We build farm machinery in small series and sell it through dealers to growers and spraying contractors.
They ask for a battery-electric multirotor drone that sprays crops where a tractor can't go: wet ground, slopes, small plots.

1. Volume: 200 a year.
2. It carries 16 litres (16 kg) of spray.
3. With a full tank it hovers for 10 minutes (0.17 h) on 44.4 V packs, which our dealers' chargers suit, and draws no more than 4.9 kW.
4. Full thrust is at least twice the take-off weight, for gusts on slopes.
5. Open, it measures no more than 2.75 m over the propeller tips, to lift off from a gateway.
6. Stowed, it fits 1.3 x 1.3 m of a pickup's bed under a cover 0.6 m high. Stowing needs no tools, and nothing is unplugged.
7. Two people lift it: no more than 27 kg with its battery and an empty tank.
8. It survives a landing on level ground at three times its full weight.
9. It can empty the tank in 8 minutes, in a band at least 4 m wide from 2 m above the crop.
10. It keeps its height over the crop, senses obstacles ahead and gives the pilot a picture, also at dusk.
11. Protection is IP56. It meets fertiliser, pesticide and a wash-down hose every day.
12. Battery change and refill happen in the field. Spilt liquid must not run onto the battery's connector.
13. After a crash, a dealer replaces a propeller, motor or outer arm with hand tools and without opening the body.
14. Factory cost is no more than 5,000 euros without the battery, and tooling no more than 50,000 euros in all.
15. We have saws, lathes, mills, presses, welding, a sheet laser and a brake. Foundries, plastics moulders and formers, printing services, extruders, tube benders, composite shops, coaters and board makers supply us.

**Design reasoning**

**What the machine has to lift**

1. I budget 21.1 kg dry with the battery, but use 24 kg in the sums, as metal arms may come out heavier. With 16 kg of liquid that is 40 kg, or 392 N. The cases are hover, full thrust of at least 785 N, and a landing at 1,177 N, or 294 N a foot.

**Enough thrust inside 2.75 m**

2. Six 762 mm propellers stand 850 mm from the centre and from each other. The discs clear each other by 88 mm, and the span is 2 x 850 + 762 = 2,462 mm. Each lifts 147 N at 4,000 rpm: 882 N together, 2.25 times the weight. Four would give 588 N, only 1.5 times. Eight with the same gaps would span 2.98 m.
3. The motors drive directly. A propeller takes 2.4 N m in hover and 5.9 N m at full thrust; the motor gives 3.4 N m rated and 6.2 N m peak. At 0.095 N m an ampere, full thrust needs 62 A from an 80 A controller. Of the two 12 x 24 x 6 bearings, the lower takes the lift against a shoulder; the upper slides on a wave spring that preloads both.
4. The pack holds 44.4 V x 22 Ah = 977 Wh. Hover uses 4.9 kW x 0.17 h = 833 Wh, or 85% of it. Each motor branch has its own 80 A fuse on the distribution board, as a branch draws up to 67 A for seconds. With only the pack's 250 A slow fuse, a shorted branch could draw three times what its 80 A plug bears, and catch fire. Whether the branch fuses break the pack's full short-circuit current is to be tested.

**Folding without tools or unplugging**

5. The arms fold sideways about vertical pivots. Folding down loses: a side rotor sits 510 mm beyond its pivot, and the arm is only 343 mm above the ground. The side arms swing 107° and the corner arms 115°, one after another, and the blades fold back along them. Over the motors this gives 1,090 x 1,130 mm.
6. Full thrust bends a side fold with 147 N x 0.51 m = 75 N m. The hinge halves overlap as two half cones, and a hand-turned sleeve on an M38 x 2 thread wedges them together. Leads cross the fold inside a bellows; a spiral length in the inner tube gives the slack.
7. The arms are 35 mm aluminium tube, with 1.5 mm walls inboard and 1 mm outboard. At the socket's mouth the inner tube sees 102 N m on 1,268 mm³, or 81 MPa. The outer tube sees 86 MPa at its cross-bolt hole, even if the bonded spigot carried nothing. 6061-T6 yields at about 275 MPa. Fatigue at the hole's edge, where the stress peaks, is still to be worked out.
8. Cost decides the material. Carbon plates of the same thickness would weigh about 40% less (1.6 against 2.7 g/cm³), but aluminium is cheaper, is cut in our own shop and, by estimate, stays inside 27 kg.

**A frame that holds six arms**

9. Two 2 mm plates, 44 mm apart, grip six extruded sockets. A side arm at full thrust puts 147 N x 0.72 m / 0.044 m = 2,400 N into each plate. Four M4 screws in each plate, at 2,500 N each and a friction of 0.2, hold 2,000 N, enough for hover (1,070 N). Beyond that, two 4 mm dowels a side take over.

**Liquid low, electricity high**

10. The polyethylene tank hangs under the frame on seven M5 bolts. A landing at three times the weight puts 3 x 157 N / 7 = 67 N of liquid on each, on average. Its roof rises to the frame, so the bolts need no brackets.
11. The battery lies in a well on top. A filler beside it would be shorter, but would spill towards the plug. Instead a snout carries the filler behind the tail, 172 mm aft of the plug and 73 mm below it.
12. A nozzle hangs under each rotor, where the downwash takes the spray down. A separate boom would have to fold too. The stalks on the side arms are 37 mm longer. Emptying the tank in 8 minutes needs 2 L/min; the pump gives 5 L/min unthrottled, and the six 015 nozzles pass 2 L/min at about 1 bar.

**Keeping water out**

13. Two formed ASA shells close on a rubber lip. The distribution board has its own gasketed hood, because six motor branches meet there. Potted speed controllers are bonded to the pod covers, which cool them.

**Landing full**

14. Two bent 18 x 2 mm hoops make the four legs. A foot stands 181 mm outside its saddle: 294 N x 0.181 m on 363 mm³ is 147 MPa, or 155 MPa with the twist that the rear feet's 71 mm offset adds. Spring pins through the saddles stop the hoops swinging when the drone drifts at touchdown.
15. Camera, lamps and both radars share one mount on a cross bar ahead of the tank.

**Making 200 a year**

- Plates and trays: laser cut; plates reamed where dowels fit.
- Sockets, clamp caps and saddles: sawn from extrusions, so each keeps one section.
- Hinges, motor mounts, hubs and motor parts: turned and milled.
- Tubes: sawn and drilled in jigs; the leg hoops are bent soft, then aged.
- Shells: vacuum formed with 3° draft; injection tools this large wouldn't pay back.
- Tank: rotationally moulded with a 3 mm wall; holes are cut in a jig afterwards, so shrinkage doesn't move them.
- Blades: injection moulded in glass-filled nylon, 2,400 a year in two hands. Their roots are cored.
- Tees, forks, liners and stands: printed in nylon powder, without tools.
- Bought: motor kits, controllers, battery, pump, flow meter, nozzles, radars, camera, avionics, plugs, fuses, bearings and fasteners.

**Assembly and service**

1. Press pillars and standoffs into the bottom plate.
2. Thread the leads through each hinge, bond and bolt the tubes, and screw the arms on loosely. Lay the top plate over the dowels as a gauge, tighten, and lift it off.
3. Fit the lower shell, board and hood, then the top plate.
4. Add the hoops, tank with pump, sensors, skids and avionics.
5. Clamp on the motor pods, fit nozzles and lay the 8 mm hoses under the arms.
6. Close the canopy; add battery and propellers.

A pod comes off at its clamp, plug and hose. An outer arm follows at its pivot bolt, once its hose is unclipped and the lead contacts are released. A bent inner arm, or a motor fuse blown at the board, means opening the body. The fuse is soldered, so the dealer changes the whole board.

**Check against the brief**

- 16 litres: I estimate 18 litres below the filler; to be measured.
- Hover time and draw: to be tested. At 4.9 kW it uses 85% of the pack; the shafts alone take 2.4 N m x 262 rad/s x 6 = 3.8 kW.
- Thrust: to be tested on a stand. It is 2.25 times by calculation, but the motor has only 5% of torque in hand there, and needs 4,000 of the 4,440 rpm (100 rpm/V x 44.4 V) that it reaches unloaded. Whether the voltage left at up to 400 A allows that speed has to be worked out.
- Open span: met, 2,462 of 2,750 mm.
- Stowed: met for size, 1,090 x 1,130 mm and 525 mm high over the battery lead, inside 1.3 x 1.3 x 0.6 m. The sleeves turn by hand, and nothing is unplugged. How the spray hoses bend at the folds is to be tested.
- Mass: 21.1 kg estimated, perhaps 24 kg, against 27 kg; to be weighed.
- Landing: to be tested. By calculation the hoops hold, at 155 MPa against about 275 MPa; the printed tees and the tank's hangers are unproven, and their stresses must be calculated first.
- Emptying time and band: to be tested.
- Height, obstacles and picture: equipment fitted; to be tested in flight.
- IP56, fertiliser and pesticide: to be tested. The lower shell is open over the tank, so each unit inside, bar the hooded board, must itself be sealed to IP56.
- Battery change and refill: met; buckles, plug and cap open by hand, and the filler is behind and below the plug.
- Crash repair: met for propeller, motor and outer arm.
- 200 a year: to be proven in the first series.
- Cost and tooling: not costed; parts must be priced against 5,000 euros, and moulds, forms and dies against 50,000, before release. Aluminium instead of carbon, formed shells, the rotationally moulded tank and printed small parts serve it.

A weak spot stays open: near full thrust a socket may slip onto its dowels and tilt the arm slightly. Its screws must grip with over 2,400 N instead of 2,000 N, or the dowels' 4.1 mm holes must fit closer.

Other weak spots stay open too. No sensor tells whether a sleeve is shut, and an arm that folds in flight brings the drone down: a sensor at each fold must bar all motors from starting until its sleeve is home. That need is missed. It still has to be worked out how a sensor sees a sleeve that turns as it closes, how it tells a tight sleeve from one left a turn loose, when wear can move the tight one just as far (2 mm), and how its lead enters the body without letting water in. The main plug is the only switch, and nobody can reach it past turning propellers, so there the radio's stop command disarms the motors.

The model below doesn't have the fold sensors yet, and no drone goes to a customer without them.

design.py (build123d, millimetres) builds the pieces and their assembly, and ends with product, the parts list, where each made piece names the folder of its shop programs. Its other words: bodies: what moves as one, the first standing still; joins: how the copies of a body hold; joints: a tree, each at 0 in the pose drawn; stops: copies that meet at the end of a range; cables: drawn only; order: each copy with the way it comes from, and how far; show: about six seconds of the product at work; carries: the load of its use; yearly: how many are made in a year; spec: the ratings, loads, sizes and flows of such a product; drives: what moves each axis; tools: tool points with their payload; balances: it walks, flies, swims or balances. Part 1 of 4:

FILE: design.py
"""Six-rotor crop sprayer, 16 litres: folding arms, 30 inch propellers, a nozzle under each motor."""

import functools
import math
from bisect import bisect
from itertools import accumulate

from build123d import *


# ---- Layout. The nose points to -y; arm 0 points to +x, and the others follow anticlockwise
REACH, ARM_Z, ARM_STEP = 850, 343, 60  # centre to rotor axis; arm axis above the ground
ARMS, SIDE_ARMS, CORNER_ARMS, REAR_ARMS = range(6), (0, 3), (1, 2, 4, 5), (1, 2)
SIDE_ROOT, CORNER_ROOT, ROOT_TO_PIVOT = 105, 170, 235  # inner end of the arm; from there to the fold
ROOT = [SIDE_ROOT if k in SIDE_ARMS else CORNER_ROOT for k in ARMS]
PIVOT = [r + ROOT_TO_PIVOT for r in ROOT]
ROTOR_ANGLE = (28, 35, -52, -15, 52, -25)
CLEAR = {3: 3.4, 4: 4.5, 5: 5.5}  # clearance holes, ISO 273

# ---- Shells. Rows: y, half width at the parting, height above it, fullness
SHELL_WALL, SHELL_DRAFT, CREASE_R, RIM_R, CORNER_R, SEAM = 1.6, 3, 7, 4, 25, 0.6
DOME = [(-272, 207, 126, 2.2), (60, 207, 102, 2.35), (160, 205, 78, 2.5), (225, 203, 81, 1.9), (290, 203, 98, 1.5)]
SPINE_X, SPINE = 62, [(-270, 0), (-260, 7), (-240, 13), (-110, 14), (-50, 0)]  # half width; y and rise
NOSE_DEPTH, FLANK_X, FLANK_END_Y, TAIL_X, TAIL_Y = 218, 182, 218, 90, 270
WELL_X, WELL_Y, WELL_R = 79, -116, 12  # the battery's well: half width, front wall, corners
BELLY_DEPTH, BELLY_FULLNESS, BELLY_WALL = 112, 3.5, 1.8
BELLY_OPENING = [(96, -228), (128, -211), (150, -165), (150, 214), (126, 242), (80, 253)]  # right half
BELLY_SCREWS = [(x * s, y) for x, y in ((25, -238), (160, -100), (160, 165)) for s in (1, -1)]
SEAL_T, SEAL_H, SEAL_PRESS = 2, 10, 0.4  # the lip behind the seam, and how far the shells bend it
FLANK_SCREW_Y, FLANK_SCREW_PITCH, FLANK_SCREW_Z = 95, 32, 10  # a pair of screws over the seam, before and behind each side arm
TAB_L, TAB_T, TAB_BELOW, TAB_ABOVE = 44, 8, 18, 16  # the tab that they go into
GROMMET_D, GROMMET_L, GROMMET_END = 41, 20, (188, 286, 286, 188, 268, 268)

PLATE_T, FRAME_GAP, PILLAR_D, PILLAR_BORE = 2, 44, 10, 6
PILLAR_SEAT, PILLAR_SPIGOT_D, PILLAR_SPIGOT_L = 8, 8.04, 1.8  # pressed into a reamed hole of the bottom plate
FLOOR_Z, DECK_Z = ARM_Z - FRAME_GAP / 2, ARM_Z + FRAME_GAP / 2  # the plates' inner faces
UNDER_Z, TOP_Z = FLOOR_Z - PLATE_T, DECK_Z + PLATE_T  # and their outer ones
PLATE = [(55, -246), (112, -214), (150, -176), (168, -140), (168, 205), (84, 255)]  # right half
BOTTOM_WINDOWS = [(-124, -84, 60, 104), (124, -84, 60, 104), (-124, 84, 60, 104), (124, 84, 60, 104), (0, -164, 90, 60), (0, -220, 60, 22), (0, 172, 84, 64), (0, 231, 60, 18)]  # x, y, width, length
TOP_WINDOWS = [(0, -178, 80, 44), (0, -131, 96, 14), (0, 0, 130, 130), (-96, -72, 22, 64), (96, -72, 22, 64), (-96, 74, 22, 64), (96, 74, 22, 64), (-150, 138, 22, 56), (150, 138, 22, 56),
               (-136, -84, 40, 96), (0, 96, 64, 36), (0, -91, 64, 26), (0, -222, 60, 20), (0, 214, 60, 50)]
WINDOW_R = 6
STANDOFF_D = {3: 4.2, 4: 7.1}  # holes for self-clinching standoffs
CANOPY_POST, BELLY_POST, BOARD_POST, TRAY_POST = 14, 22, 8, 10  # their lengths
WELL_GAP, CANOPY_HOLE, BUFFER_D = 8, 10, 15  # the canopy rides on rubber buffers round its standoffs
WELL_Z, TRAY_Z = TOP_Z + WELL_GAP + SHELL_WALL, DECK_Z + CANOPY_POST
WELL_GASKET, WELL_GASKET_T = (86, 50), 12  # round the main socket
BELLY_Z = FLOOR_Z - BELLY_POST - BELLY_WALL
SOCKET_L, SOCKET_D, SOCKET_BORE, SOCKET_W, SOCKET_LUG = 50, 39, 35.2, 49, 7
SOCKET_SCREWS = [(x, y) for x in (7, 43) for y in (-20, 20)]
SOCKET_DOWELS, DOWEL_D, DOWEL_L, SOCKET_LEAD_IN = [(SOCKET_L / 2, y) for y in (-20, 20)], 4, 8, 0.5  # they locate the socket, and back its screws against the arm's moment
DOWEL_SEAT, DOWEL_HOLE = 3.98, 4.1  # ISO 2338 m6 dowels are pressed into P7 seats of socket and motor mount, and slip into reamed holes of the plates

TUBE_D, INNER_WALL, OUTER_WALL, GLUE_GAP = 35, 1.5, 1, 0.2
BARREL_D, BASE_BORE, LEAF_BORE, SPIGOT_L, END_GAP = 41, 28, 30, 40, 0.2  # the halves meet flat on flat, with a gap at their ends
PIVOT_Y, EAR_R, EAR_H, EAR_FLAT, KNUCKLE_RIB, KNUCKLE_H, PIVOT_HOLE = 25.5, 6, 26, 5.6, 13, 12, 5.1
WASHER_D, WASHER_T, WASHER_SEAT_D, FORK_PLAY = 10, 1, 10.2, 0.1  # bronze washers, bonded into spot faces of the knuckle
FORK_GAP, FORK_FROM_Y, FORK_R, EAR_ROOT_R, KNUCKLE_ROOT_R = KNUCKLE_H + 2 * WASHER_T + FORK_PLAY, 15.5, 4.5, 2, 0.8
SIDE_FOLD, CORNER_FOLD, STOP_W = 107, 115, 3.5  # a flat in the fork stops each arm short of the next arm's hinge
FOLD = [SIDE_FOLD if k in SIDE_ARMS else CORNER_FOLD for k in ARMS]
BASE_BACK, CONE_FROM, TONGUE_END, CONE_D, CONE_ANGLE = -16, 11.5, 35, 40.8, 3
COLLAR_D, GROOVE_FROM, GROOVE_D, LOCK_CORD = 37, 37, 35, 2  # a collar that the sleeve clears, and the groove of the O-ring that brakes it
LOCK_D, LOCK_PITCH, LOCK_FROM, LOCK_TO, LOCK_TRAVEL = 38, 2, 41, 70, 23  # M38 x 2: the nut's core of 36 passes over the tube
TAKE_UP = 2  # how far the shut sleeve can still advance as the cones wear
SLEEVE_FROM, SLEEVE_NUT_FROM, SLEEVE_NUT_TO, SLEEVE_TO = CONE_FROM + TAKE_UP, LOCK_FROM + TAKE_UP, 55, 66
SLEEVE_GRIP_TO, SLEEVE_D, SLEEVE_NECK_D, SLEEVE_END_D, SLEEVE_BORE = 38, 46, 44, 43, 38.3
GAITER_D, LINER_FROM, LINER_WALL, LINER_EYE, LINER_EYE_L = 15, -43, 1.2, 16, 6  # the bellows round the leads, and the liner that holds it in the base
GAITER_BUSH_X, GAITER_BUSH_L = 44, 6  # its other end, in the leaf
FLUTES, FLUTE_D, FLUTE_DEPTH = 16, 6, 0.9
BASE_BOLT_X, LEAF_BOLT_X = BASE_BACK - SPIGOT_L / 2, SLEEVE_TO + LOCK_TRAVEL + 8.5 / 2  # the opened sleeve stops at this bolt's head
INNER_L = ROOT_TO_PIVOT + BASE_BACK
CLIP_AT, CLIP_EYE = (565, 705), 26  # hose clips: from the centre; eye below the tube's axis
SLACK_FROM, SLACK_TO, SLACK_TURNS, SLACK_R = 36, 180, 3, 9.8  # spiral leads in the inner tube give 45 mm for the fold and draw it back
AERIAL_AT, AERIAL_L = 335, 125

# ---- Motor mount and motor; z counts from the arm's axis
MOTOR_D, POD_TOP, POD_BOTTOM, POD_BORE, POD_DECK = 89, 6, -16, 84, 3
CLAMP_FROM, CLAMP_TO, NECK_TO, CLAMP_D, CLAMP_W, CLAMP_GAP, CLAMP_LUG, CAP_LUG = -105, -62, -57, 41, 55, 1, 8, 6.5
CLAMP_SCREWS = [(x, y) for x in (-98, -70) for y in (-23.5, 23.5)]
CLOCK_X, CLOCK_L, CLOCK_HOLE = -84, 6, 4.1  # a dowel in the cradle enters the tube and sets the rotor's axis upright
POD_PLUG_X, POD_PLUG_D, POD_PLUG_L, POD_COLLAR_L = -98, 24, 22, 6  # the pod's connector in the tube's end
WAIST_R, WAIST_Y, CLAMP_FILLET = 11, 27, 5.5
COVER_SCREWS = [(40 * math.cos(math.radians(a)), 40 * math.sin(math.radians(a))) for a in range(45, 360, 90)]
MOTOR_SCREWS = [(17.5 * math.cos(math.radians(a)), 17.5 * math.sin(math.radians(a))) for a in range(45, 360, 90)]
LOBE_R, LOBE_FILLET, LOBE_TAP, PILOT_D = 4, 4.5, 11, 27
WAY_D, WAY_Z, WAY_TO = 15, -6, -36  # the leads' way from the tube
PHASE_HOLES, PHASE_HOLE_D = [(32, -8), (33, 0), (32, 8)], 5
LAMP_X, LAMP_HOLE_D = -50.5, 4
COVER_T, COVER_CONE_D, COVER_CONE_H, COVER_BOSS_D, COVER_H = 2, 44, 7, 20, 14
COVER_SEAT_D, COVER_SPIGOT_BORE, COVER_SPIGOT_H = 86, 74, 1.5  # the cover's pilot
DRAIN_X, DRAIN_D = 33, 3
SHAFT_D, BEARING_D, BEARING_W, INNER_RING_D, SEAT_D = 12, 24, 6, 15.8, 23.99  # 6901; the lower one, which takes the lift, in an M7 seat
FLOAT_SEAT_D, PRELOAD_H, PRELOAD_D, PRELOAD_BORE, PRELOAD_T = 24.01, 1, 23.6, 20.5, 0.4  # the upper one slides in an H6 seat, on a wave spring
CARRIER_FROM, CARRIER_TO, CARRIER_FLANGE_D, CARRIER_TOWER_D, CARRIER_BORE, CARRIER_TAP, CARRIER_SEAT_TO = 3, 32, 47, 28, 21, 10, 22
STATOR_D, STATOR_BORE, STATOR_FROM, STATOR_TO, SLOTS, POLES = 81, 44, 10, 28, 36, 42
RING_FROM, RING_TO, RING_BORE, AIR_GAP = 7, 31, 85.8, 0.4
BELL_TOP, BELL_SPIGOT_FROM, BELL_EDGE_Z, BELL_FLAT_D, BELL_BOSS_D = 39, 29, 36.5, 76, 15.6
BELL_RECESS_D, BELL_PAD_D, BELL_PAD_Z, BELL_WEB_Z = 82, 42, 33, 36.2
SHAFT_PRESS_D, SHAFT_HEAD_D, SHAFT_HEAD_H, SHAFT_FROM, SHAFT_TAP = 12.03, 15.95, 2, 3.5, 12  # the shaft ends inside the lower bearing, so that its end screw clamps the inner rings
SPACER_D, SPACER_BORE = 15, 12.2

# ---- Propeller, 30 inch; z counts from the bell's top
PROP_D, BLADE_PIVOT, BLADE_FOLD = 762, 34, 95
HUB_W, HUB_T, HUB_FLANGE_T, HUB_BORE, HUB_EAR_R, POST_W, STRAP_T = 22, 8.5, 3, 16, 4.5, 22, 3
HUB_SCREWS = [(x, y) for x in (-9, 9) for y in (-15, 15)]
SHOULDER_D, SHOULDER_L, SHOULDER_THREAD, SHOULDER_HOLE, HEAD_RECESS_D, HEAD_RECESS = 5.97, 20, 9.5, 6, 10.5, 4.7  # ISO 7379 shoulder screw 6 x 20, M5
ROOT_R, ROOT_T, ROOT_L, BUSH_D, BUSH_L, BUSH_FLANGE_D, BUSH_FLANGE_T = 13, 12, 18, 8, 5, 18, 1
ROOT_WEB, ROOT_RIB, RIB_Y = 5, 3, (-10, 0, 10)  # the root is cored from both sides, and three ribs carry its depth into the foil
RIBS = [(ROOT_L - 2, 11.6), (32, 11.4), (50, 10.4), (76, 8), (108, 2.4)]  # from the pivot, height
POST_X = BLADE_PIVOT - (ROOT_R + POST_W / 2 * math.sin(math.radians(BLADE_FOLD - 90))) / math.cos(math.radians(BLADE_FOLD - 90))  # the folded blade meets its corner
POST_TOP = HUB_T + ROOT_T + 2 * BUSH_FLANGE_T
# Sections: from the pivot, chord, leading edge ahead of the pivot, thickness, pitch angle
BLADE = [(12, 24, 12, 4.4, 0), (28, 33, 15, 5, 2), (48, 44, 17, 5.3, 13), (76, 57, 21, 5.4, 20), (112, 66, 25, 5.2, 18),
         (165, 64, 24, 4.5, 15), (225, 56, 21, 3.5, 12.5), (285, 46, 17, 2.6, 11), (PROP_D / 2 - BLADE_PIVOT, 33, 11, 1.8, 10)]
CAMBER, TRAILING_EDGE = 0.035, 0.9

# ---- Nozzles
STALK_D, STALK_BORE, STALK_PITCH, STALK_TOP, STALK_TOP_L, JAM_NUT = 14, 8, 1, POD_BOTTOM - 0.5, 20, (17, 4)  # M14 x 1 in the pod's cover; its nut's flats and height
TIP_D, TIP_L, TIP_RELIEF_D, TIP_RELIEF = 12, 8.5, 10.6, 2  # M12 x 1 in the nozzle body
SHORT_STALK, LONG_STALK = 108, 145  # from the top to the shoulder
STALK = [LONG_STALK if k in SIDE_ARMS else SHORT_STALK for k in ARMS]
INLET_X, INLET_Z = -17, 8  # where the hose meets the nozzle body

# ---- Tank. Outlines are the right half, front to back
TANK_WALL, TANK_R, TANK_BOTTOM, TANK_BELT, TANK_SHOULDER = 3, 14, 160, 190, 287
TANK_AT_BELT = [(187, -218), (187, 160), (76, 234)]
TANK_AT_SHOULDER = [(182, -196), (182, 158), (68, 234)]
SNOUT_TOP, SNOUT_R = 294, 10  # it reaches out behind the tail and carries the filler
SNOUT = [(58, 150, SNOUT_TOP), (58, 362, SNOUT_TOP), (28, 392, SNOUT_TOP), (62, 184, 204), (60, 364, 249), (30, 394, 256.5)]  # x, y, z
TANK_AT_BOTTOM = [(75, -100), (75, 150)]
SUMP_Z, SUMP_TOP, SUMP_R, SUMP_FLOOR, SUMP_RIM = 142, 170, 8, [(54, -42), (54, 2)], [(68, -104), (68, 68)]
CROWN_R, CROWN_ROOT_R, CROWN_FOOT_Z = 6, 3, TANK_SHOULDER - 4
CROWN_FOOT, CROWN = [(140, -178), (140, 167), (68, 215)], [(80, -126), (80, 112), (50, 132)]  # a hipped roof rises to the frame and hangs the walls from it
TANK_HANGERS = [(-68, -78), (68, -78), (-68, 78), (68, 78), (0, -116), (-44, 122), (44, 122)]  # under the frame's pillars
HANGER_D, HANGER_L, HANGER_FLANGE_D, HANGER_FLANGE_T, HANGER_BULB_D, HANGER_BULB_H = 7, 17, 14, 1.5, 12, 2  # closed blind rivet nuts M5, as set
CROWN_Z = UNDER_Z - HANGER_FLANGE_T
INSERT_M, INSERT_DEPTH = 4, 8
FILLER_Y, FILLER_HOLE, FILLER_D, FILLER_PITCH, FILLER_BORE, FILLER_H, FILLER_THREAD, FILLER_FLANGE_D = 332, 86, 90, 3, 80, 28, 12, 96  # M90 x 3
CAP_D, CAP_H, CAP_TOP, GASKET_T, GASKET_FITTED = 100, 20, 3, 2, 1.7
FITTING_HOLE, FITTING_D, FITTING_H, FITTING_THREAD, FITTING_PITCH = 20, 30, 10, 14, 1.5  # M14 x 1.5
OUTLET, LEVEL_SWITCH, TANK_DRAIN = FITTINGS = [(x, -20) for x in (0, 34, -34)]
PUMP_AXIS, ELBOW_AXIS, ELBOW_PORT, PUMP_PORT, PORT_DEPTH = -26, -16, 26, 44, 15  # the suction line; push-fit ports for 12 mm hose
LINE_Z, ELBOW_Z = TANK_BOTTOM + PUMP_AXIS, SUMP_Z - FITTING_H + ELBOW_AXIS
PUMP_Y, METER_L, TEE_BRANCH, TEE_PORT = 104, 36, 20, 22
PUMP_FEET = [(x, y) for x in (-56, -26) for y in (-32, 32)]
FOOT_T, FOOT_HOLE = 3, 5.5  # the holes in the pump's feet are drilled out, as the tank's inserts move with its shrinkage
FOOT_WASHER_D, FOOT_WASHER_BORE, FOOT_WASHER_T = 9, 4.3, 0.8  # ISO 7089 M4
UNDER_INSERTS = [(x, PUMP_Y + y) for x, y in PUMP_FEET]
VALVE_AXIS, VALVE_BORE, VALVE_PLUG_D = -17, 8, 13  # the drain cock
MANIFOLD_Z, MANIFOLD_OFF, MANIFOLD_PITCH, MANIFOLD_PORT, MANIFOLD_TIE = 200, -19, 14, 17, 14  # on the rear legs, where a hand reaches them

# ---- Undercarriage
LEG_D, LEG_WALL, SKID_WALL, LEG_BEND_R, LEG_LEAN = 18, 2, 1, 54, 26
SKID_X, SKID_Z, SKID_FROM, SKID_TO = 253, 12.5, -286, 330
HOOP_Z = UNDER_Z - LEG_D / 2
FRONT_HOOP, REAR_HOOP = (-204, -262, 92), (229, 300, 110)  # y at the top, y at the skid, height of the knee
TEE_D, TEE_BORE, TEE_L, TEE_H, TEE_FLOOR, TEE_BOLT_Z, BOLT_HOLE = 25, 18.3, 44, 42, 11, 30, 4.3
BAR_Z, FORK_L, FORK_FLOOR_X, FORK_BOLT_X, FORK_W = 186, 48, 18, 36, 25.6
SADDLE_X, SADDLE_L, SADDLE_W, SADDLE_FOOT, SADDLE_PITCH, SADDLE_WALL, SADDLE_TAP = 62, 33, 38, 16, 29, 2.2, 11
LINER_W, LINER_T, LINER_FITTED = 20, 1.5, 1.1  # rubber between saddle and hoop
PIN_D, PIN_L, PIN_WALL, PIN_INBOARD = 5, 35, 1, 15  # an ISO 8752 spring pin through each saddle keeps the hoop from swinging fore and aft
SADDLES = [(s * SADDLE_X, hoop[0]) for hoop in (FRONT_HOOP, REAR_HOOP) for s in (1, -1)]

# ---- Sensors on the cross bar; y and z count from its axis
PANEL_Y, PANEL_T, PANEL_W, PANEL_FROM, PANEL_TO = -36, 4, 62, -30, 84
CAMERA_Z, LAMP_PITCH, RADAR_Z = 74, 62, 10
CAMERA_SCREWS, RADAR_SCREWS = [(-18, CAMERA_Z), (18, CAMERA_Z)], [(-22, RADAR_Z + 22), (22, RADAR_Z + 22)]
RADAR, RADAR_HOLES = (62, 78, 18), [(x, z - RADAR_Z) for x, z in RADAR_SCREWS]
HEIGHT_RADAR, HEIGHT_RADAR_HOLES = (56, 34, 14), [(-22, 0), (22, 0)]
SHELF_SCREWS = [(-22, -22), (22, -22)]  # the height radar's

# ---- Battery and electrics
# The pack holds two bricks of six 22 Ah cells, 206 x 91 x 62 each, side by side on edge, and their protection board at the rear end
BATTERY_W, BATTERY_L, BATTERY_H, BATTERY_Y, BATTERY_FEET, BATTERY_EDGE = 132, 232, 98, 12, 4, 8
TRAY_T, TRAY_W, TRAY_L, TRAY_LIP, TRAY_FLARE, TRAY_END_W = 1.5, 134, 234, 16, 25, 70  # inside sizes at the floor; the lips lean out and guide the pack in
BATTERY_Z = TRAY_Z + TRAY_T + BATTERY_FEET
STRAP_Y, STRAP_W, WEBBING_T, STRAP_SLOT, STRAP_SLOT_H, BUCKLE = (-62, 56), 20, 1.2, 9, 3, (44, 26, 8)  # the slots lie so far up the lips
TRAY_SCREWS = [(x, y) for x in (-44, 44) for y in (-94, 84)]  # from the tray's middle
CANOPY_SCREWS = [(x, BATTERY_Y + y) for x, y in TRAY_SCREWS] + [(-44, 228), (44, 228)]
LEAD_X, LEAD_Y, PLUG_Y, PLUG_W, PLUG_T, PLUG_SCREW_X, SOCKET_H, PLUG_H, PLUG_DEPTH = 8, 96, 160, 46, 20, 29, 28, 34, 14  # the battery's leads and the main connector
BOARD_FLATS, BOARD_T, BOARD_Z = 104, 3.5, UNDER_Z + BOARD_POST
BOARD_SCREWS = [(x, y) for x in (-24, 24) for y in (-14, 14)]
OUTLET_R, SMALL_OUTLET_R, SMALL_OUTLETS, LUG_X, LUG_Y, LUG = 38, 46, (30, 150, 330), 10, 8, (15, 25, 16)  # XT90 and XT30 from the centre; main terminals
FUSE, FUSE_R, FUSE_Y = (7, 12, 5.5), 32.5, (0, -6, 6, 0, 0, 0)  # one before each motor outlet; two stand aside for the main leads
XT90_PINS, XT30_PINS = (OUTLET_R + 2.5, 10.9, 3.8), (SMALL_OUTLET_R + 1.5, 5, 1.9)  # from the centre, pitch, hole
LUG_PINS, LUG_PIN_D = [(4.2 * i, 4.2 * j) for i in (0, -1, 1) for j in (0, -1, 1, -2, 2)], 2.5
HOOD_D, HOOD_WALL, HOOD_H, HOOD_RIM, HOOD_EAR_R, HOOD_EARS, HOOD_POST = 172, 1.5, 27, 4, 92, (20, 160, 250, 290), 4  # the board's cover
HOOD_GASKET_T, HOOD_GASKET_FITTED, ENTRY_H = 3, 2, 22  # its foam seal, and the height of the grommets in its wall
HOOD_Z = FLOOR_Z + HOOD_GASKET_FITTED
AVIONICS_Y, AVIONICS_W, AVIONICS_L, PAD_T = -178, 116, 66, 4
AVIONICS_SCREWS = [(x, y) for x in (-51, 51) for y in (-26, 26)]
AVIONICS_Z = DECK_Z + TRAY_POST
CONTROLLER = (72, 52, 22)
MODULES = {"Power module": ((136, 78), (38, 55, 14)), "Radio receiver": ((-136, 78), (42, 52, 14)), "Bus hub": ((136, -78), (44, 70, 16))}
RECEIVER_Y, RECEIVER_Z, RECEIVER_D, RECEIVER_H = -158, 440, 50, 14  # satellite aerial and compass: close under the spine, far from the power leads
STAND_X, STAND_L, STAND_T, STAND_KNEE = 44, 14, 3, 406
MAIN_D, POWER_D, TWIN_D, PHASE_D, SENSOR_D, SIGNAL_D, THIN_D, HOSE_D, SUCTION_D = 10.5, 4.5, 4, 3, 3, 2.5, 2, 8, 12  # 4 AWG, 12 AWG, the other leads, and the hoses

ALONG = Plane((0, 0, ARM_Z), x_dir=(0, 1, 0), z_dir=(0, 0, 1))  # the shells' rows run along y
UP, DOWN = (Align.CENTER, Align.CENTER, Align.MIN), (Align.CENTER, Align.CENTER, Align.MAX)


# ======== Smooth bodies


def section(x, y0, y1, z0, z1, n, mid, slope, side):
    """The outline across X at x: y0 to y1 wide at height mid, z0 to z1 high. n: 2 an ellipse, 3 full, 6 nearly square; (above, below) if they differ. Both halves lean in from mid by slope, the draft."""
    y, half, edges = (y0 + y1) / 2, (y1 - y0) / 2, []
    for high, power in zip((z1 - mid, z0 - mid), n if isinstance(n, tuple) else (n, n)):
        if abs(high) < 1e-6:
            edges.append(Edge.make_line((x, y1, mid), (x, y0, mid)))
            continue
        lean = min(slope * abs(high), 0.6 * half)
        turns = [k * math.pi / 400 for k in range(401)]
        rise = [abs(math.sin(t)) ** (2 / power) if 0 < k < 400 else 0 for k, t in enumerate(turns)]
        fine = [Vector(x, y + (half - lean * r) * math.copysign(abs(math.cos(t)) ** (2 / power), math.cos(t)), mid + high * r) for t, r in zip(turns, rise)]
        run = [0, *accumulate((b - a).length for a, b in zip(fine, fine[1:]))]
        spots = [(bisect(run, s := run[-1] * k / 12) - 1, s) for k in range(1, 12)]
        points = [fine[0], *(fine[i] + (fine[i + 1] - fine[i]) * ((s - run[i]) / (run[i + 1] - run[i])) for i, s in spots), fine[-1]]
        ways = [Vector(0, -lean, way * high).normalized() * (run[-1] / 12) for way in (1, -1)]
        edges.append(Edge.make_spline(points, ways, parameters=list(range(13)), scale=False))
    return Wire([edges[side < 0], Edge.make_line((x, y0, mid), (x, y1, mid))] if side else edges)


def rounded(s, depth, how):
    """Rows that close the end s over depth: a "dome", a barrel about "y" or "z" (which narrows at its tip, for draft), or "flat" with an edge of that radius."""
    x, y0, y1, z0, z1, n, mid = s
    y, out = (y0 + y1) / 2, []
    for f in (0.12, 0.2, 0.3, 0.4, 0.5, 0.6, 0.7, 0.8, 0.87, 0.93, 0.97, 0.99, 1):
        fy, fz = {"dome": (f, f), "y": (1, f), "z": (f, 1 - (1 - f) ** 4 * 1.3), "flat": (1, 1)}[how]
        edge = abs(depth) * (1 - f) * (how == "flat")
        out.append((x + depth * (1 - math.sqrt(1 - f * f)), y + (y0 - y) * fy + edge, y + (y1 - y) * fy - edge, mid + (z0 - mid) * fz + edge, mid + (z1 - mid) * fz - edge, n, mid))
    return out


def even(rows):
    """Rows at even steps, on curves that pass through the given ones and never overshoot them: a loft through uneven sections bulges."""
    flat = [(*r[:5], *(r[5] if isinstance(r[5], tuple) else (r[5], r[5])), r[6]) for r in rows]
    steps = [math.hypot(b[0] - a[0], max(abs(v - u) for u, v in zip(a[1:5], b[1:5]))) for a, b in zip(flat, flat[1:])]
    rates = [[(v - u) / h for u, v in zip(a, b)] for a, b, h in zip(flat, flat[1:], steps)]
    slopes = [rates[0], *([2 * p * q / (p + q) if p * q > 0 else 0 for p, q in zip(a, b)] for a, b in zip(rates, rates[1:])), rates[-1]]
    out, count = [], min(max(round(sum(steps) / 15), 20), 40)
    for i in range(count):
        s, k = i * sum(steps) / (count - 1), 0
        while k < len(steps) - 1 and s > steps[k]:
            s, k = s - steps[k], k + 1
        t, h = s / steps[k], steps[k]
        r = [(1 + 2 * t) * (1 - t) ** 2 * a + t * (1 - t) ** 2 * h * p + t * t * (3 - 2 * t) * b + t * t * (t - 1) * h * q for a, b, p, q in zip(flat[k], flat[k + 1], slopes[k], slopes[k + 1])]
        out.append((*r[:5], (r[5], r[6]), r[7]))
    return out


def laid(rows, wall, start, end, past):
    rows = [(*r[:5], r[5] if len(r) > 5 else 2.5, r[6] if len(r) > 6 else (r[3] + r[4]) / 2) for r in rows]
    if wall:
        slope = lambda k, i: (rows[min(k + 1, len(rows) - 1)][i] - rows[max(k - 1, 0)][i]) / (rows[min(k + 1, len(rows) - 1)][0] - rows[max(k - 1, 0)][0])
        rows = [(r[0], *(r[i] + wall * math.hypot(1, slope(k, i)) * (1 if i % 2 else -1) for i in range(1, 5)), *r[5:]) for k, r in enumerate(rows)]
    for way, how in ((1, start), (-1, end)):
        first, rest = (rows[0], rows[1:]) if way > 0 else (rows[-1], rows[-2::-1])
        first = (first[0] + way * (wall if how else -past * bool(wall)), *first[1:])
        rows = ((rounded(first, way * max(how[0] - wall, 1), how[1]) if how else [first]) + rest)[::way]
    return even(rows)


def body(rows, wall=0.0, start=None, end=None, side=0, past=1.0, draft=1.5, at=Plane.XY):
    """A smooth solid along X through rows (x, y0, y1, z0, z1, n, mid); n and mid may be left off; mid = z0 (a flat bottom) is for solid bodies with square or dome ends only.
    start, end: (depth, "dome", "y", "z" or "flat") closes that end inside the first or last x, round or with an edge radius, and the next row lies further in than depth; None cuts it square and leaves it open.
    With wall: the room inside, which runs past an open end. side: 1 or -1 gives only what lies above or below mid; a room then reaches 1 past it, so that a half shell is the one less the other. at: where X, Y and Z lie."""
    rows = [(*r[:6], r[6] - side * bool(wall)) for r in laid(rows, wall, start, end, past)]
    near = [(rows[max(k - 1, 0)], rows[min(k + 1, len(rows) - 1)]) for k in range(len(rows))]
    steep = [min(math.hypot(1, max(abs(b[1] - a[1]), abs(b[2] - a[2])) / (b[0] - a[0])), 4) for a, b in near]
    return Solid.make_loft([at * section(*r, math.tan(math.radians(draft)) * s, side) for r, s in zip(rows, steep)])


def both(half):
    """A whole outline from its right half."""
    return [*half, *[(-x, y) for x, y in reversed(half)]]


def between(table, x):
    k = min(max(bisect([row[0] for row in table], x), 1), len(table) - 1)
    (x0, a), (x1, b) = table[k - 1], table[k]
    return a + (b - a) * min(max((x - x0) / (x1 - x0), 0), 1)


def creases(solid, least, keep):
    """The edges at which two faces meet at more than the least angle."""
    found, faces = [], [(face, face.edges()) for face in solid.faces()]
    for edge in solid.edges():
        pair = [face for face, edges in faces if any(edge.is_same(e) for e in edges)]
        if len(pair) == 2 and keep(edge) and pair[0].normal_at(edge @ 0.5).get_angle(pair[1].normal_at(edge @ 0.5)) > least:
            found.append(edge)
    return found


def turned(profile, axis=Axis.Z):
    """A body of revolution from (diameter, place along the axis) corners."""
    with BuildPart() as part:
        with BuildSketch(Plane.XZ if axis == Axis.Z else Plane.XY):
            Polygon(*[(d / 2, z) if axis == Axis.Z else (z, d / 2) for d, z in profile], align=None)
        revolve(axis=axis)
    return part.part


def arm_turn(k):
    return Rot(0, 0, ARM_STEP * k)


def socket_holes(pattern=SOCKET_SCREWS):
    return [tuple((arm_turn(k) * Pos(ROOT[k] + x, y)).position)[:2] for k in ARMS for x, y in pattern]


def polar(r, angle):
    return r * math.cos(math.radians(angle)), r * math.sin(math.radians(angle))


# ======== Shells


def shell_plan(inset, way):
    """The flat flanks and the tail, drafted away from the parting."""
    with BuildPart() as plan:
        with BuildSketch(Plane.XY.offset(ARM_Z - way * 5)) as outline:
            Polygon(*both([(FLANK_X, -330), (FLANK_X, FLANK_END_Y), (TAIL_X, TAIL_Y)]), align=None)
            offset(amount=5 * math.tan(math.radians(SHELL_DRAFT)) - inset, kind=Kind.INTERSECTION)
            fillet(outline.vertices(), CORNER_R - inset)
        extrude(amount=way * 160, taper=SHELL_DRAFT)
    return plan.part


def canopy_section(y, half, high, n, inset):
    """The dome across y, with the raised spine in its middle."""
    w, rise = min(SPINE_X - inset / 3, 0.62 * half), between(SPINE, y)
    step = ((0, 1), (0.4, 1), (0.72, 1), (0.87, 0.98), (0.94, 0.85), (1, 0.5), (1.06, 0.15), (1.13, 0.02), (1.3, 0))
    crown = [(f * w, high * (1 - (f * w / half) ** n) ** (1 / n) + g * rise) for f, g in step]
    edge, lean = crown[-1][0], math.tan(math.radians(SHELL_DRAFT))
    fine = [(half * math.sin(k * math.pi / 800) ** (2 / n), high * abs(math.cos(k * math.pi / 800)) ** (2 / n)) for k in range(401)]
    fine = [(x - z * lean * (x - edge) / (half - edge), z) for x, z in fine if x > edge]
    run = [0, *accumulate(math.dist(a, b) for a, b in zip(fine, fine[1:]))]
    side = [*crown, *[fine[bisect(run, run[-1] * k / 8)] for k in range(1, 8)], (half, 0)]
    knots = [f * SPINE_X for f, g in step] + [step[-1][0] * SPINE_X + 21 * k for k in range(1, 9)]
    points = [Vector(y, -x, z) for x, z in side[:0:-1]] + [Vector(y, x, z) for x, z in side]
    return Wire([Edge.make_spline(points, parameters=[-k for k in knots[:0:-1]] + knots), Edge.make_line(points[-1], points[0])])


@functools.cache
def canopy_body(inset):
    """The canopy's outside, or with its wall as inset the room inside."""
    rows = laid([(y, -a, a, -h, h, n, 0) for y, a, h, n in DOME], inset, (NOSE_DEPTH, "dome"), None, 1)
    dome = Solid.make_loft([ALONG * canopy_section(r[0], r[2], r[4], r[5][0], inset) for r in rows])
    plan, above = shell_plan(inset, 1), lambda edge: edge.center().Z > ARM_Z + 0.1 and edge.center().Y > DOME[0][0] + CREASE_R
    with BuildPart() as well:
        with BuildSketch(Plane.XY.offset(WELL_Z - inset)):
            with Locations((0, WELL_Y - inset)):
                RectangleRounded(2 * (WELL_X + inset), 500, WELL_R + inset, align=(Align.CENTER, Align.MIN))
        extrude(amount=130, taper=-SHELL_DRAFT)
        fillet(well.faces().sort_by(Axis.Z)[0].edges(), RIM_R + inset)
    with BuildPart() as canopy:
        add(dome)
        add(plan, mode=Mode.INTERSECT)
        fillet(creases(canopy.solid(), 5, above), CREASE_R - inset)
        add(well.part, mode=Mode.SUBTRACT)
        fillet(creases(canopy.solid(), 12, above), RIM_R - inset)
    return canopy.solid()


def arm_notches():
    with BuildPart() as notches:
        for k in ARMS:
            with Locations(arm_turn(k) * Pos(GROMMET_END[k] - GROMMET_L / 2, 0, ARM_Z)):
                Cylinder(GROMMET_D / 2, 2 * GROMMET_L, rotation=(90, 90, 0))
    return notches.part


def socket_cutout():
    """For the main socket"""
    with BuildSketch() as cutout:
        with Locations((0, PLUG_Y)):
            RectangleRounded(PLUG_W + 4, PLUG_T + 4, 3.5)
    return cutout.sketch


TABS = [Rot(0, 0, turn) * Pos(FLANK_X, s * FLANK_SCREW_Y, ARM_Z) for turn in (0, 180) for s in (1, -1)]
TAB_SCREWS = [Rot(0, -SHELL_DRAFT, 0) * Pos(0, s * FLANK_SCREW_PITCH / 2, FLANK_SCREW_Z) * Rot(0, 90, 0) for s in (1, -1)]
FLANK_SCREWS = [tab * place for tab in TABS for place in TAB_SCREWS]  # on the canopy's outside, z pointing out


def make_canopy():
    outside, room, notches, cutout = canopy_body(0), canopy_body(SHELL_WALL), arm_notches(), socket_cutout()
    with BuildPart() as canopy:
        add(outside)
        split(bisect_by=Plane.XY.offset(ARM_Z + SEAM / 2))
        add([room, *notches.solids()], mode=Mode.SUBTRACT, clean=False)
        with BuildSketch(Plane.XY.offset(WELL_Z)):
            add(cutout)
            with Locations(*CANOPY_SCREWS):
                Circle(CANOPY_HOLE / 2)
        extrude(amount=5, both=True, mode=Mode.SUBTRACT, clean=False)
        with BuildSketch(*[Plane(place) for place in FLANK_SCREWS]):
            Circle(CLEAR[3] / 2)
        extrude(amount=5, both=True, mode=Mode.SUBTRACT, clean=False)
    return canopy.part


@functools.cache
def belly_body(inset):
    """The lower shell's outside, or the room inside it."""
    rows = [(y, -a, a, -BELLY_DEPTH, BELLY_DEPTH, BELLY_FULLNESS, 0) for y, a, h, n in DOME]
    bowl, plan = body(rows, inset, start=(NOSE_DEPTH, "dome"), side=-1, draft=SHELL_DRAFT, at=ALONG), shell_plan(inset, -1)
    with BuildPart() as belly:
        add(bowl)
        add(plan, mode=Mode.INTERSECT)
        split(bisect_by=Plane.XY.offset(BELLY_Z + inset))
        fillet(creases(belly.solid(), 5, lambda e: BELLY_Z + inset + 1 < e.center().Z < ARM_Z - 1), CREASE_R - inset)
        fillet(belly.faces().filter_by(Plane.XY).sort_by(Axis.Z)[0].edges(), RIM_R + 1 - inset)
    return belly.solid()


def belly_opening():
    with BuildSketch() as opening:
        Polygon(*both(BELLY_OPENING), align=None)
        fillet(opening.vertices(), 10)
    return opening.sketch


def make_lower_shell():
    outside, room, notches, opening = belly_body(0), belly_body(BELLY_WALL), arm_notches(), belly_opening()
    with BuildPart() as shell:
        add(outside)
        split(bisect_by=Plane.XY.offset(ARM_Z - SEAM / 2), keep=Keep.BOTTOM)
        add([room, *notches.solids()], mode=Mode.SUBTRACT, clean=False)
        with BuildSketch(Plane.XY.offset(BELLY_Z)):
            add(opening)
            with Locations(*BELLY_SCREWS):
                Circle(CLEAR[3] / 2)
        extrude(amount=5, both=True, mode=Mode.SUBTRACT, clean=False)
    return shell.part


def make_seam_tab():
    """Bonded inside the lower shell's flank, whose outside lies on x = 0 at the parting; it bridges the seal and stands behind the canopy's rim."""
    lean, groove, back = math.tan(math.radians(SHELL_DRAFT)), SEAL_H / 2 + 0.5, -BELLY_WALL - SEAL_T - 0.3
    upper = [(-SHELL_WALL - z * lean, z) for z in (groove, TAB_ABOVE - 1.5)]
    lower = [(-BELLY_WALL - z * lean, -z) for z in (TAB_BELOW, groove)]
    with BuildPart() as tab:
        with BuildSketch(Plane.XZ):
            Polygon(*lower, (back, -groove), (back, groove), *upper, (upper[-1][0] - 1, TAB_ABOVE), (-TAB_T, TAB_ABOVE), (-TAB_T, -groove), (back - 1.5, -TAB_BELOW), align=None)
        extrude(amount=TAB_L / 2, both=True)
        with Locations(*TAB_SCREWS):
            Cylinder(4 / 2, 3 * TAB_T, mode=Mode.SUBTRACT)  # for heat-set inserts M3
    return tab.part


def make_well_gasket():
    """Foam on the top plate, squeezed by a third: it keeps rain and wash water out of the frame."""
    with BuildPart() as gasket:
        with BuildSketch():
            with Locations((0, PLUG_Y)):
                RectangleRounded(*WELL_GASKET, 8)
                RectangleRounded(2 * PLUG_SCREW_X + 2, PLUG_T - 5, 3, mode=Mode.SUBTRACT)
        extrude(amount=WELL_GASKET_T)
    return gasket.part


# ======== Centre frame


def frame_plate(windows, holes):
    """A plate on z = 0 with its windows, and round holes as (diameter, places)."""
    with BuildPart() as plate:
        with BuildSketch() as outline:
            Polygon(*both(PLATE), align=None)
            fillet(outline.vertices(), 15)
            for x, y, w, l in windows:
                with Locations((x, y)):
                    RectangleRounded(w, l, max(WINDOW_R, min(w, l) / 4), mode=Mode.SUBTRACT)
            for d, places in holes:
                with Locations(*places):
                    Circle(d / 2, mode=Mode.SUBTRACT)
        extrude(amount=PLATE_T)
    return plate.part


def saddle_holes():
    return [(x, y + s * SADDLE_PITCH / 2) for x, y in SADDLES for s in (1, -1)]


def avionics_posts():
    return [(x, AVIONICS_Y + y) for x, y in AVIONICS_SCREWS]


def hood_posts():
    return [polar(HOOD_EAR_R, angle) for angle in HOOD_EARS]


def pillars():
    """Over the tank's hangers, and two over each leg saddle, so that both plates take a landing."""
    return TANK_HANGERS + saddle_holes()


BOTTOM_REAMED, TOP_REAMED = [(DOWEL_HOLE, socket_holes(SOCKET_DOWELS)), (PILLAR_SEAT, pillars())], [(DOWEL_HOLE, socket_holes(SOCKET_DOWELS))]


def make_bottom_plate(reamed=BOTTOM_REAMED):
    return frame_plate(BOTTOM_WINDOWS, [(CLEAR[4], socket_holes()), (STANDOFF_D[3], BELLY_SCREWS + BOARD_SCREWS + hood_posts()), *reamed])


def make_top_plate(reamed=TOP_REAMED):
    return frame_plate([*TOP_WINDOWS, (0, PLUG_Y, 2 * LEAD_X + MAIN_D + 6, MAIN_D + 5)],
                       [(CLEAR[4], socket_holes() + saddle_holes()), (PILLAR_BORE, TANK_HANGERS), (STANDOFF_D[4], CANOPY_SCREWS), (STANDOFF_D[3], avionics_posts()),
                        (CLEAR[3], [(s * PLUG_SCREW_X, PLUG_Y) for s in (1, -1)]), *reamed])


PILLAR_SPIGOT = [(PILLAR_SPIGOT_D - 0.6, -PILLAR_SPIGOT_L), (PILLAR_SPIGOT_D, 0.3 - PILLAR_SPIGOT_L), (PILLAR_SPIGOT_D, 0), (PILLAR_D, 0)]


def make_frame_pillar():
    """Ties the plates together; a tank bolt or a saddle's screw passes through it."""
    return turned([(PILLAR_BORE, -PILLAR_SPIGOT_L), *PILLAR_SPIGOT, (PILLAR_D, FRAME_GAP), (PILLAR_BORE, FRAME_GAP)])


def socket_section():
    with BuildSketch() as ring:
        Circle(SOCKET_D / 2)
        with GridLocations(SOCKET_W - 15, FRAME_GAP - SOCKET_LUG, 2, 2):
            RectangleRounded(15, SOCKET_LUG, 1)
        fillet([v for v in ring.vertices() if abs(math.hypot(v.X, v.Y) - SOCKET_D / 2) < 0.01 and abs(v.Y) > 1], 1)
        Circle(SOCKET_BORE / 2, mode=Mode.SUBTRACT)
    return ring.sketch


def make_arm_socket():
    profile = socket_section()
    with BuildPart() as socket:
        extrude(Plane.YZ * profile, SOCKET_L)
        for way in (1, -1):
            with Locations(*[(x, y, way * (FRAME_GAP - SOCKET_LUG) / 2) for x, y in SOCKET_SCREWS]):
                Cylinder(4 / 2, SOCKET_LUG + 1, mode=Mode.SUBTRACT)  # M4
            with Locations(*[(x, y, way * (FRAME_GAP - SOCKET_LUG) / 2) for x, y in SOCKET_DOWELS]):
                Cylinder(DOWEL_SEAT / 2, SOCKET_LUG + 1, mode=Mode.SUBTRACT)
        with Locations(Plane.YZ.offset(SOCKET_L)):
            Cone(SOCKET_BORE / 2 - SOCKET_LEAD_IN, SOCKET_BORE / 2 + SOCKET_LEAD_IN, 2 * SOCKET_LEAD_IN, align=DOWN, mode=Mode.SUBTRACT)
        with Locations((SOCKET_L / 2, 0)):
            Cylinder(PIVOT_HOLE / 2, SOCKET_W, rotation=(90, 0, 0), mode=Mode.SUBTRACT)
    return socket.part


# ======== Arms and folds; x runs outward


def tube(d, wall, length, upright=(), level=()):
    """A tube from x = 0 with cross holes as (x, diameter)."""
    with BuildPart() as part:
        with BuildSketch(Plane.YZ):
            Circle(d / 2)
            Circle(d / 2 - wall, mode=Mode.SUBTRACT)
        extrude(amount=length)
        for holes, tilt in ((upright, 0), (level, 90)):
            for x, size in holes:
                with Locations((x, 0)):
                    Cylinder(size / 2, 2 * d, rotation=(tilt, 0, 0), mode=Mode.SUBTRACT)
    return part.part


INNER_HOLES = [(ROOT_TO_PIVOT + BASE_BOLT_X, PIVOT_HOLE)], [(SOCKET_L / 2, PIVOT_HOLE)]


def make_inner_tube():
    return tube(TUBE_D, INNER_WALL, INNER_L, *INNER_HOLES)


def outer_length(k):
    return REACH + CLAMP_TO - PIVOT[k] - LOCK_TO


def outer_holes(k):
    """For the leaf's cross bolt and the mount's dowel, in one plane."""
    return [(LEAF_BOLT_X - LOCK_TO, PIVOT_HOLE), (outer_length(k) + CLOCK_X - CLAMP_TO, CLOCK_HOLE)]


def make_long_tube():
    return tube(TUBE_D, OUTER_WALL, outer_length(SIDE_ARMS[0]), outer_holes(SIDE_ARMS[0]))


def make_short_tube():
    return tube(TUBE_D, OUTER_WALL, outer_length(CORNER_ARMS[0]), outer_holes(CORNER_ARMS[0]))


def hinge_section(rib, root_r, bore):
    """The extrusion that a hinge half is cut from: a barrel with a rib on the side of the pivot."""
    with BuildSketch() as profile:
        Circle(BARREL_D / 2)
        Rectangle(PIVOT_Y + EAR_R, rib, align=(Align.MIN, Align.CENTER))
        fillet([v for v in profile.vertices() if abs(abs(v.Y) - rib / 2) < 0.01 and v.X < PIVOT_Y], root_r)
        Circle(bore / 2, mode=Mode.SUBTRACT)
    return profile.sketch


def cone_d(x):
    return CONE_D - 2 * (x - CONE_FROM) * math.tan(math.radians(CONE_ANGLE))


BASE_SPIGOT_D, LEAF_SPIGOT_D = (TUBE_D - 2 * wall - GLUE_GAP for wall in (INNER_WALL, OUTER_WALL))
BASE_SPIGOT = [(BASE_SPIGOT_D - 1.6, BASE_BACK - SPIGOT_L), (BASE_SPIGOT_D, BASE_BACK - SPIGOT_L + 0.8), (BASE_SPIGOT_D, BASE_BACK)]
CONE = [(CONE_D, CONE_FROM), (cone_d(TONGUE_END), TONGUE_END)]
COLLAR_FROM = TONGUE_END + END_GAP
LEAF_NECK = [(COLLAR_D, TONGUE_END), (COLLAR_D, GROOVE_FROM), (GROOVE_D, GROOVE_FROM), (GROOVE_D, LOCK_FROM), (LOCK_D, LOCK_FROM)]
LEAF_END = [(LOCK_D, LOCK_TO - 1), (LOCK_D - 2, LOCK_TO), (LEAF_SPIGOT_D, LOCK_TO), (LEAF_SPIGOT_D, LOCK_TO + SPIGOT_L - 0.8), (LEAF_SPIGOT_D - 1.6, LOCK_TO + SPIGOT_L)]


def envelope(profile):
    return turned([(0, profile[0][1]), *profile, (0, profile[-1][1])], Axis.X)


def fork_floor(fold):
    """Its outer edge is bevelled to the flat that the knuckle's back lies on when the arm is folded."""
    return -EAR_R / math.tan(math.radians((180 - fold) / 2)) - STOP_W * math.cos(math.radians(fold))

def hinge_base(fold):
    """The fixed half: a spigot for the inner tube, a fork for the pivot, and a half cone that the sleeve catches."""
    profile, outside = hinge_section(EAR_H, EAR_ROOT_R, BASE_BORE), envelope([*BASE_SPIGOT, (80, BASE_BACK), (80, CONE_FROM), *CONE])
    with BuildPart() as base:
        extrude(Plane.YZ * profile, 100, both=True)
        add(outside, mode=Mode.INTERSECT)
        with BuildSketch():
            Rectangle(40, 40, align=(Align.MIN, Align.MIN))
            with Locations((0, PIVOT_Y)):
                Circle(EAR_R, mode=Mode.SUBTRACT)
            Rectangle(40, PIVOT_Y - EAR_FLAT, align=(Align.MIN, Align.MIN))
        extrude(amount=BARREL_D, both=True, mode=Mode.SUBTRACT)
        with BuildSketch(Plane.YZ.offset(fork_floor(fold))):
            with Locations((FORK_FROM_Y, 0)):
                RectangleRounded(30, FORK_GAP, FORK_R, align=(Align.MIN, Align.CENTER))
        extrude(amount=20, mode=Mode.SUBTRACT)
        with Locations(Location((0, PIVOT_Y, 0), (0, 0, fold))):
            Box(20, EAR_R, FORK_GAP, align=(Align.MIN, Align.MIN, Align.CENTER), mode=Mode.SUBTRACT)
        with Locations((0, PIVOT_Y), (BASE_BOLT_X, 0)):
            Hole(PIVOT_HOLE / 2)
    return base.part


def make_side_hinge_base():
    return hinge_base(SIDE_FOLD)


def make_corner_hinge_base():
    return hinge_base(CORNER_FOLD)


def make_hinge_leaf():
    """The moving half: a knuckle, the other half cone, the sleeve's thread, and a spigot for the outer tube. The cone ends where the split does."""
    profile, outside = hinge_section(KNUCKLE_RIB, KNUCKLE_ROOT_R, LEAF_BORE), envelope([(80, -EAR_R - 1), (80, CONE_FROM), *CONE, *LEAF_NECK, *LEAF_END])
    with BuildPart() as leaf:
        extrude(Plane.YZ * profile, LOCK_TO + SPIGOT_L + 1, both=True)
        add(outside, mode=Mode.INTERSECT)
        with BuildSketch():
            Rectangle(20, 80, align=(Align.MAX, Align.CENTER))
            with Locations((0, PIVOT_Y)):
                Circle(EAR_R, mode=Mode.SUBTRACT)
            with Locations((END_GAP, 0)):
                Rectangle(20, PIVOT_Y - EAR_FLAT, align=(Align.MAX, Align.MIN))
            with Locations((COLLAR_FROM, 0)):
                Rectangle(50, 30, align=(Align.MAX, Align.MAX))
        extrude(amount=BARREL_D, both=True, mode=Mode.SUBTRACT)
        with BuildSketch(Plane.XY.offset(KNUCKLE_H / 2), Plane.XY.offset(-KNUCKLE_H / 2 - EAR_H)):
            with Locations((0, PIVOT_Y)):
                Circle(WASHER_SEAT_D / 2)
        extrude(amount=EAR_H, mode=Mode.SUBTRACT)
        with Locations((0, PIVOT_Y), (LEAF_BOLT_X, 0)):
            Hole(PIVOT_HOLE / 2)
    return leaf.part


SLEEVE_OUTSIDE = [(SLEEVE_D - 1, SLEEVE_FROM), (SLEEVE_D, SLEEVE_FROM + 0.5), (SLEEVE_D, SLEEVE_GRIP_TO), (SLEEVE_NECK_D, SLEEVE_GRIP_TO + 1.5), (SLEEVE_END_D, SLEEVE_TO)]
SLEEVE_CONE_TO = CONE_FROM + (CONE_D - SLEEVE_BORE) / 2 / math.tan(math.radians(CONE_ANGLE))
SLEEVE_INSIDE = [(SLEEVE_BORE, SLEEVE_TO), (SLEEVE_BORE, SLEEVE_NUT_TO), (LOCK_D, SLEEVE_NUT_TO), (LOCK_D, SLEEVE_NUT_FROM), (SLEEVE_BORE, SLEEVE_NUT_FROM),
                 (SLEEVE_BORE, SLEEVE_CONE_TO), (cone_d(SLEEVE_FROM + 0.5), SLEEVE_FROM + 0.5), (cone_d(SLEEVE_FROM) + 0.8, SLEEVE_FROM)]
FLUTE_R = SLEEVE_D / 2 - FLUTE_DEPTH + FLUTE_D / 2


def make_lock_sleeve():
    """Screws along the leaf and wedges the two half cones together."""
    blank = turned(SLEEVE_OUTSIDE + SLEEVE_INSIDE, Axis.X)
    with BuildPart() as sleeve:
        add(blank)
        with BuildSketch(Plane.YZ):
            with PolarLocations(FLUTE_R, FLUTES):
                Circle(FLUTE_D / 2)
        extrude(amount=SLEEVE_TO, mode=Mode.SUBTRACT)
    return sleeve.part


def make_fold_liner():
    """Lines the base's bore and sheathes its cross bolt; the leads slide through its rounded eye, whose neck holds the bellows."""
    d, face = BASE_BORE - 0.4, -0.5
    blank = turned([(d - 2 * LINER_WALL, LINER_FROM), (d - 1, LINER_FROM), (d, LINER_FROM + 0.5), (d, face), (d - 3, face), (LINER_EYE + 2, face - 2.5), (LINER_EYE, face - 4.5), (LINER_EYE, face - LINER_EYE_L),
                    (d - 2 * LINER_WALL, face - LINER_EYE_L - 4)], Axis.X)
    with BuildPart() as liner:
        add(blank)
        with Locations((BASE_BOLT_X, 0)):
            Cylinder(CLEAR[5] / 2 + LINER_WALL, d - 1.2)
            Hole(CLEAR[5] / 2 - 0.1)
    return liner.part


# ======== Motor mounts and motors; the origin lies on the rotor's axis, level with the arm's


def mount_plan():
    waist_x = -math.sqrt((MOTOR_D / 2 + WAIST_R) ** 2 - WAIST_Y**2)
    touch = MOTOR_D / 2 / (MOTOR_D / 2 + WAIST_R)
    with BuildSketch() as plan:
        Polygon(*[(x, s * y) for s, side in ((-1, 1), (1, -1)) for x, y in [(CLAMP_FROM, CLAMP_W / 2), (waist_x, CLAMP_W / 2), (waist_x * touch, WAIST_Y * touch)][::side]], align=None)
        with Locations((waist_x, WAIST_Y), (waist_x, -WAIST_Y)):
            Circle(WAIST_R, mode=Mode.SUBTRACT)
        Circle(MOTOR_D / 2)
    return plan.sketch


def mount_section():
    with BuildSketch() as profile:
        Circle(CLAMP_D / 2)
        with Locations((0, POD_TOP)):
            Rectangle(CLAMP_W + 10, POD_TOP + CLAMP_LUG, align=(Align.CENTER, Align.MAX))
        fillet([v for v in profile.vertices() if abs(v.X) < CLAMP_D / 2], CLAMP_FILLET)
    return profile.sketch


def pod_pocket():
    with BuildSketch() as pocket:
        Circle(POD_BORE / 2)
        with Locations(*COVER_SCREWS):
            Circle(LOBE_R, mode=Mode.SUBTRACT)
        fillet([v for v in pocket.vertices() if abs(v.Y) > 1], LOBE_FILLET)
    return pocket.sketch


def make_motor_mount():
    """A pod for the speed controller, with the lower half of the tube clamp."""
    plan, profile, pocket = mount_plan(), mount_section(), pod_pocket()
    with BuildPart() as mount:
        extrude(Plane.YZ.offset(CLAMP_FROM) * profile, NECK_TO - CLAMP_FROM)
        with Locations((NECK_TO, 0, POD_TOP)):
            Box(120, 100, POD_TOP - POD_BOTTOM, align=(Align.MIN, Align.CENTER, Align.MAX))
        extrude(Plane.XY.offset(POD_TOP) * plan, CLAMP_D, dir=(0, 0, -1), mode=Mode.INTERSECT)
        with BuildSketch(Plane.YZ.offset(CLAMP_TO)):
            Circle(TUBE_D / 2)
            with Locations((0, -CLAMP_GAP / 2)):
                Rectangle(70, 30, align=(Align.CENTER, Align.MIN))
        extrude(amount=-50, mode=Mode.SUBTRACT)
        extrude(Plane.XY.offset(POD_TOP - POD_DECK) * pocket, -30, mode=Mode.SUBTRACT)
        with BuildSketch(Plane.YZ.offset(CLAMP_TO)):
            with Locations((0, WAY_Z)):
                Circle(WAY_D / 2)
        extrude(amount=WAY_TO - CLAMP_TO, mode=Mode.SUBTRACT)
        for d, places in ((PILOT_D, [(0, 0)]), (CLEAR[4], MOTOR_SCREWS), (PHASE_HOLE_D, PHASE_HOLES), (DOWEL_SEAT, [(CLOCK_X, 0)]), (3, CLAMP_SCREWS)):  # M3 in the lugs
            with Locations(*places):
                Hole(d / 2)
        with Locations(*[(x, y, POD_BOTTOM) for x, y in COVER_SCREWS]):
            Cylinder(3 / 2, LOBE_TAP, align=UP, mode=Mode.SUBTRACT)  # M3
        with Locations((0, 0, POD_BOTTOM)):
            Cylinder(COVER_SEAT_D / 2, COVER_SPIGOT_H, align=UP, mode=Mode.SUBTRACT)
        with Locations((LAMP_X, 0, POD_BOTTOM)):
            Cylinder(LAMP_HOLE_D / 2, WAY_Z - POD_BOTTOM, align=UP, mode=Mode.SUBTRACT)
    return mount.part


def clamp_cap_section():
    with BuildSketch() as profile:
        Circle(CLAMP_D / 2)
        RectangleRounded(CLAMP_W, 2 * CAP_LUG, 1)
        fillet([v for v in profile.vertices() if abs(v.X) < CLAMP_D / 2 and v.Y > 0], 1)
        Circle(TUBE_D / 2, mode=Mode.SUBTRACT)
        with Locations((0, CLAMP_GAP / 2)):
            Rectangle(70, 30, align=(Align.CENTER, Align.MAX), mode=Mode.SUBTRACT)
    return profile.sketch


def make_clamp_cap():
    profile = clamp_cap_section()
    with BuildPart() as cap:
        extrude(Plane.YZ.offset(CLAMP_FROM) * profile, CLAMP_TO - CLAMP_FROM - CLAMP_GAP)
        with Locations(*CLAMP_SCREWS):
            Hole(CLEAR[3] / 2)
    return cap.part


COVER_OUTSIDE = [(MOTOR_D, POD_BOTTOM), (MOTOR_D, POD_BOTTOM - COVER_T + 0.5), (MOTOR_D - 1, POD_BOTTOM - COVER_T), (COVER_CONE_D, POD_BOTTOM - COVER_T),
                 (COVER_BOSS_D, POD_BOTTOM - COVER_CONE_H), (COVER_BOSS_D, POD_BOTTOM - COVER_H)]
COVER_TOP = POD_BOTTOM + COVER_SPIGOT_H
COVER_SPIGOT = [(COVER_SEAT_D - 1.1, COVER_TOP), (COVER_SEAT_D - 0.1, COVER_TOP - 0.5), (COVER_SEAT_D - 0.1, POD_BOTTOM)]
COVER_RECESS = [(COVER_SPIGOT_BORE, POD_BOTTOM), (COVER_SPIGOT_BORE, COVER_TOP)]


def make_pod_cover():
    """Closes the pod, cools the speed controller and carries the nozzle's stalk."""
    blank = turned([(STALK_D, POD_BOTTOM), *COVER_RECESS, *COVER_SPIGOT, *COVER_OUTSIDE, (STALK_D, POD_BOTTOM - COVER_H)])
    with BuildPart() as cover:
        add(blank)
        with Locations(*[(x, y, COVER_TOP) for x, y in COVER_SCREWS]):
            Hole(CLEAR[3] / 2)
        with Locations((DRAIN_X, 0, POD_BOTTOM)):
            Hole(DRAIN_D / 2)
    return cover.part


CARRIER_OUTSIDE = [(PILOT_D - 0.65, CARRIER_FROM), (PILOT_D - 0.05, CARRIER_FROM + 0.3), (PILOT_D - 0.05, POD_TOP), (CARRIER_FLANGE_D, POD_TOP), (CARRIER_FLANGE_D, STATOR_FROM),
                   (STATOR_BORE - 0.06, STATOR_FROM), (STATOR_BORE - 0.06, CARRIER_SEAT_TO - 0.5), (STATOR_BORE - 1.06, CARRIER_SEAT_TO), (CARRIER_TOWER_D, CARRIER_SEAT_TO), (CARRIER_TOWER_D, CARRIER_TO)]
PRELOAD_Z = CARRIER_TO - BEARING_W - PRELOAD_H
CARRIER_INSIDE = [(FLOAT_SEAT_D + 0.6, CARRIER_TO), (FLOAT_SEAT_D, CARRIER_TO - 0.3), (FLOAT_SEAT_D, PRELOAD_Z), (CARRIER_BORE, PRELOAD_Z),
                  (CARRIER_BORE, CARRIER_FROM + BEARING_W), (SEAT_D, CARRIER_FROM + BEARING_W), (SEAT_D, CARRIER_FROM + 0.3), (SEAT_D + 0.6, CARRIER_FROM)]


def make_stator_carrier():
    blank = turned(CARRIER_OUTSIDE + CARRIER_INSIDE)
    with BuildPart() as carrier:
        add(blank)
        with Locations(*[(x, y, POD_TOP) for x, y in MOTOR_SCREWS]):
            Cylinder(4 / 2, CARRIER_TAP, align=UP, mode=Mode.SUBTRACT)  # M4
    return carrier.part


BELL_OUTSIDE = [(RING_BORE - 0.66, BELL_SPIGOT_FROM), (RING_BORE - 0.06, BELL_SPIGOT_FROM + 0.3), (RING_BORE - 0.06, RING_TO), (MOTOR_D, RING_TO), (MOTOR_D, BELL_EDGE_Z), (BELL_FLAT_D, BELL_TOP)]
BELL_INSIDE = [(SHAFT_D, BELL_TOP), (SHAFT_D, CARRIER_TO), (BELL_BOSS_D, CARRIER_TO), (BELL_BOSS_D, BELL_PAD_Z), (BELL_PAD_D, BELL_PAD_Z), (BELL_PAD_D, BELL_WEB_Z),
               (BELL_RECESS_D, BELL_WEB_Z), (BELL_RECESS_D, BELL_SPIGOT_FROM)]


def make_bell_cap():
    blank = turned(BELL_OUTSIDE + BELL_INSIDE)
    with BuildPart() as cap:
        add(blank)
        with Locations(*[(x, y, BELL_TOP) for x, y in HUB_SCREWS]):
            Hole(3 / 2)  # M3
    return cap.part
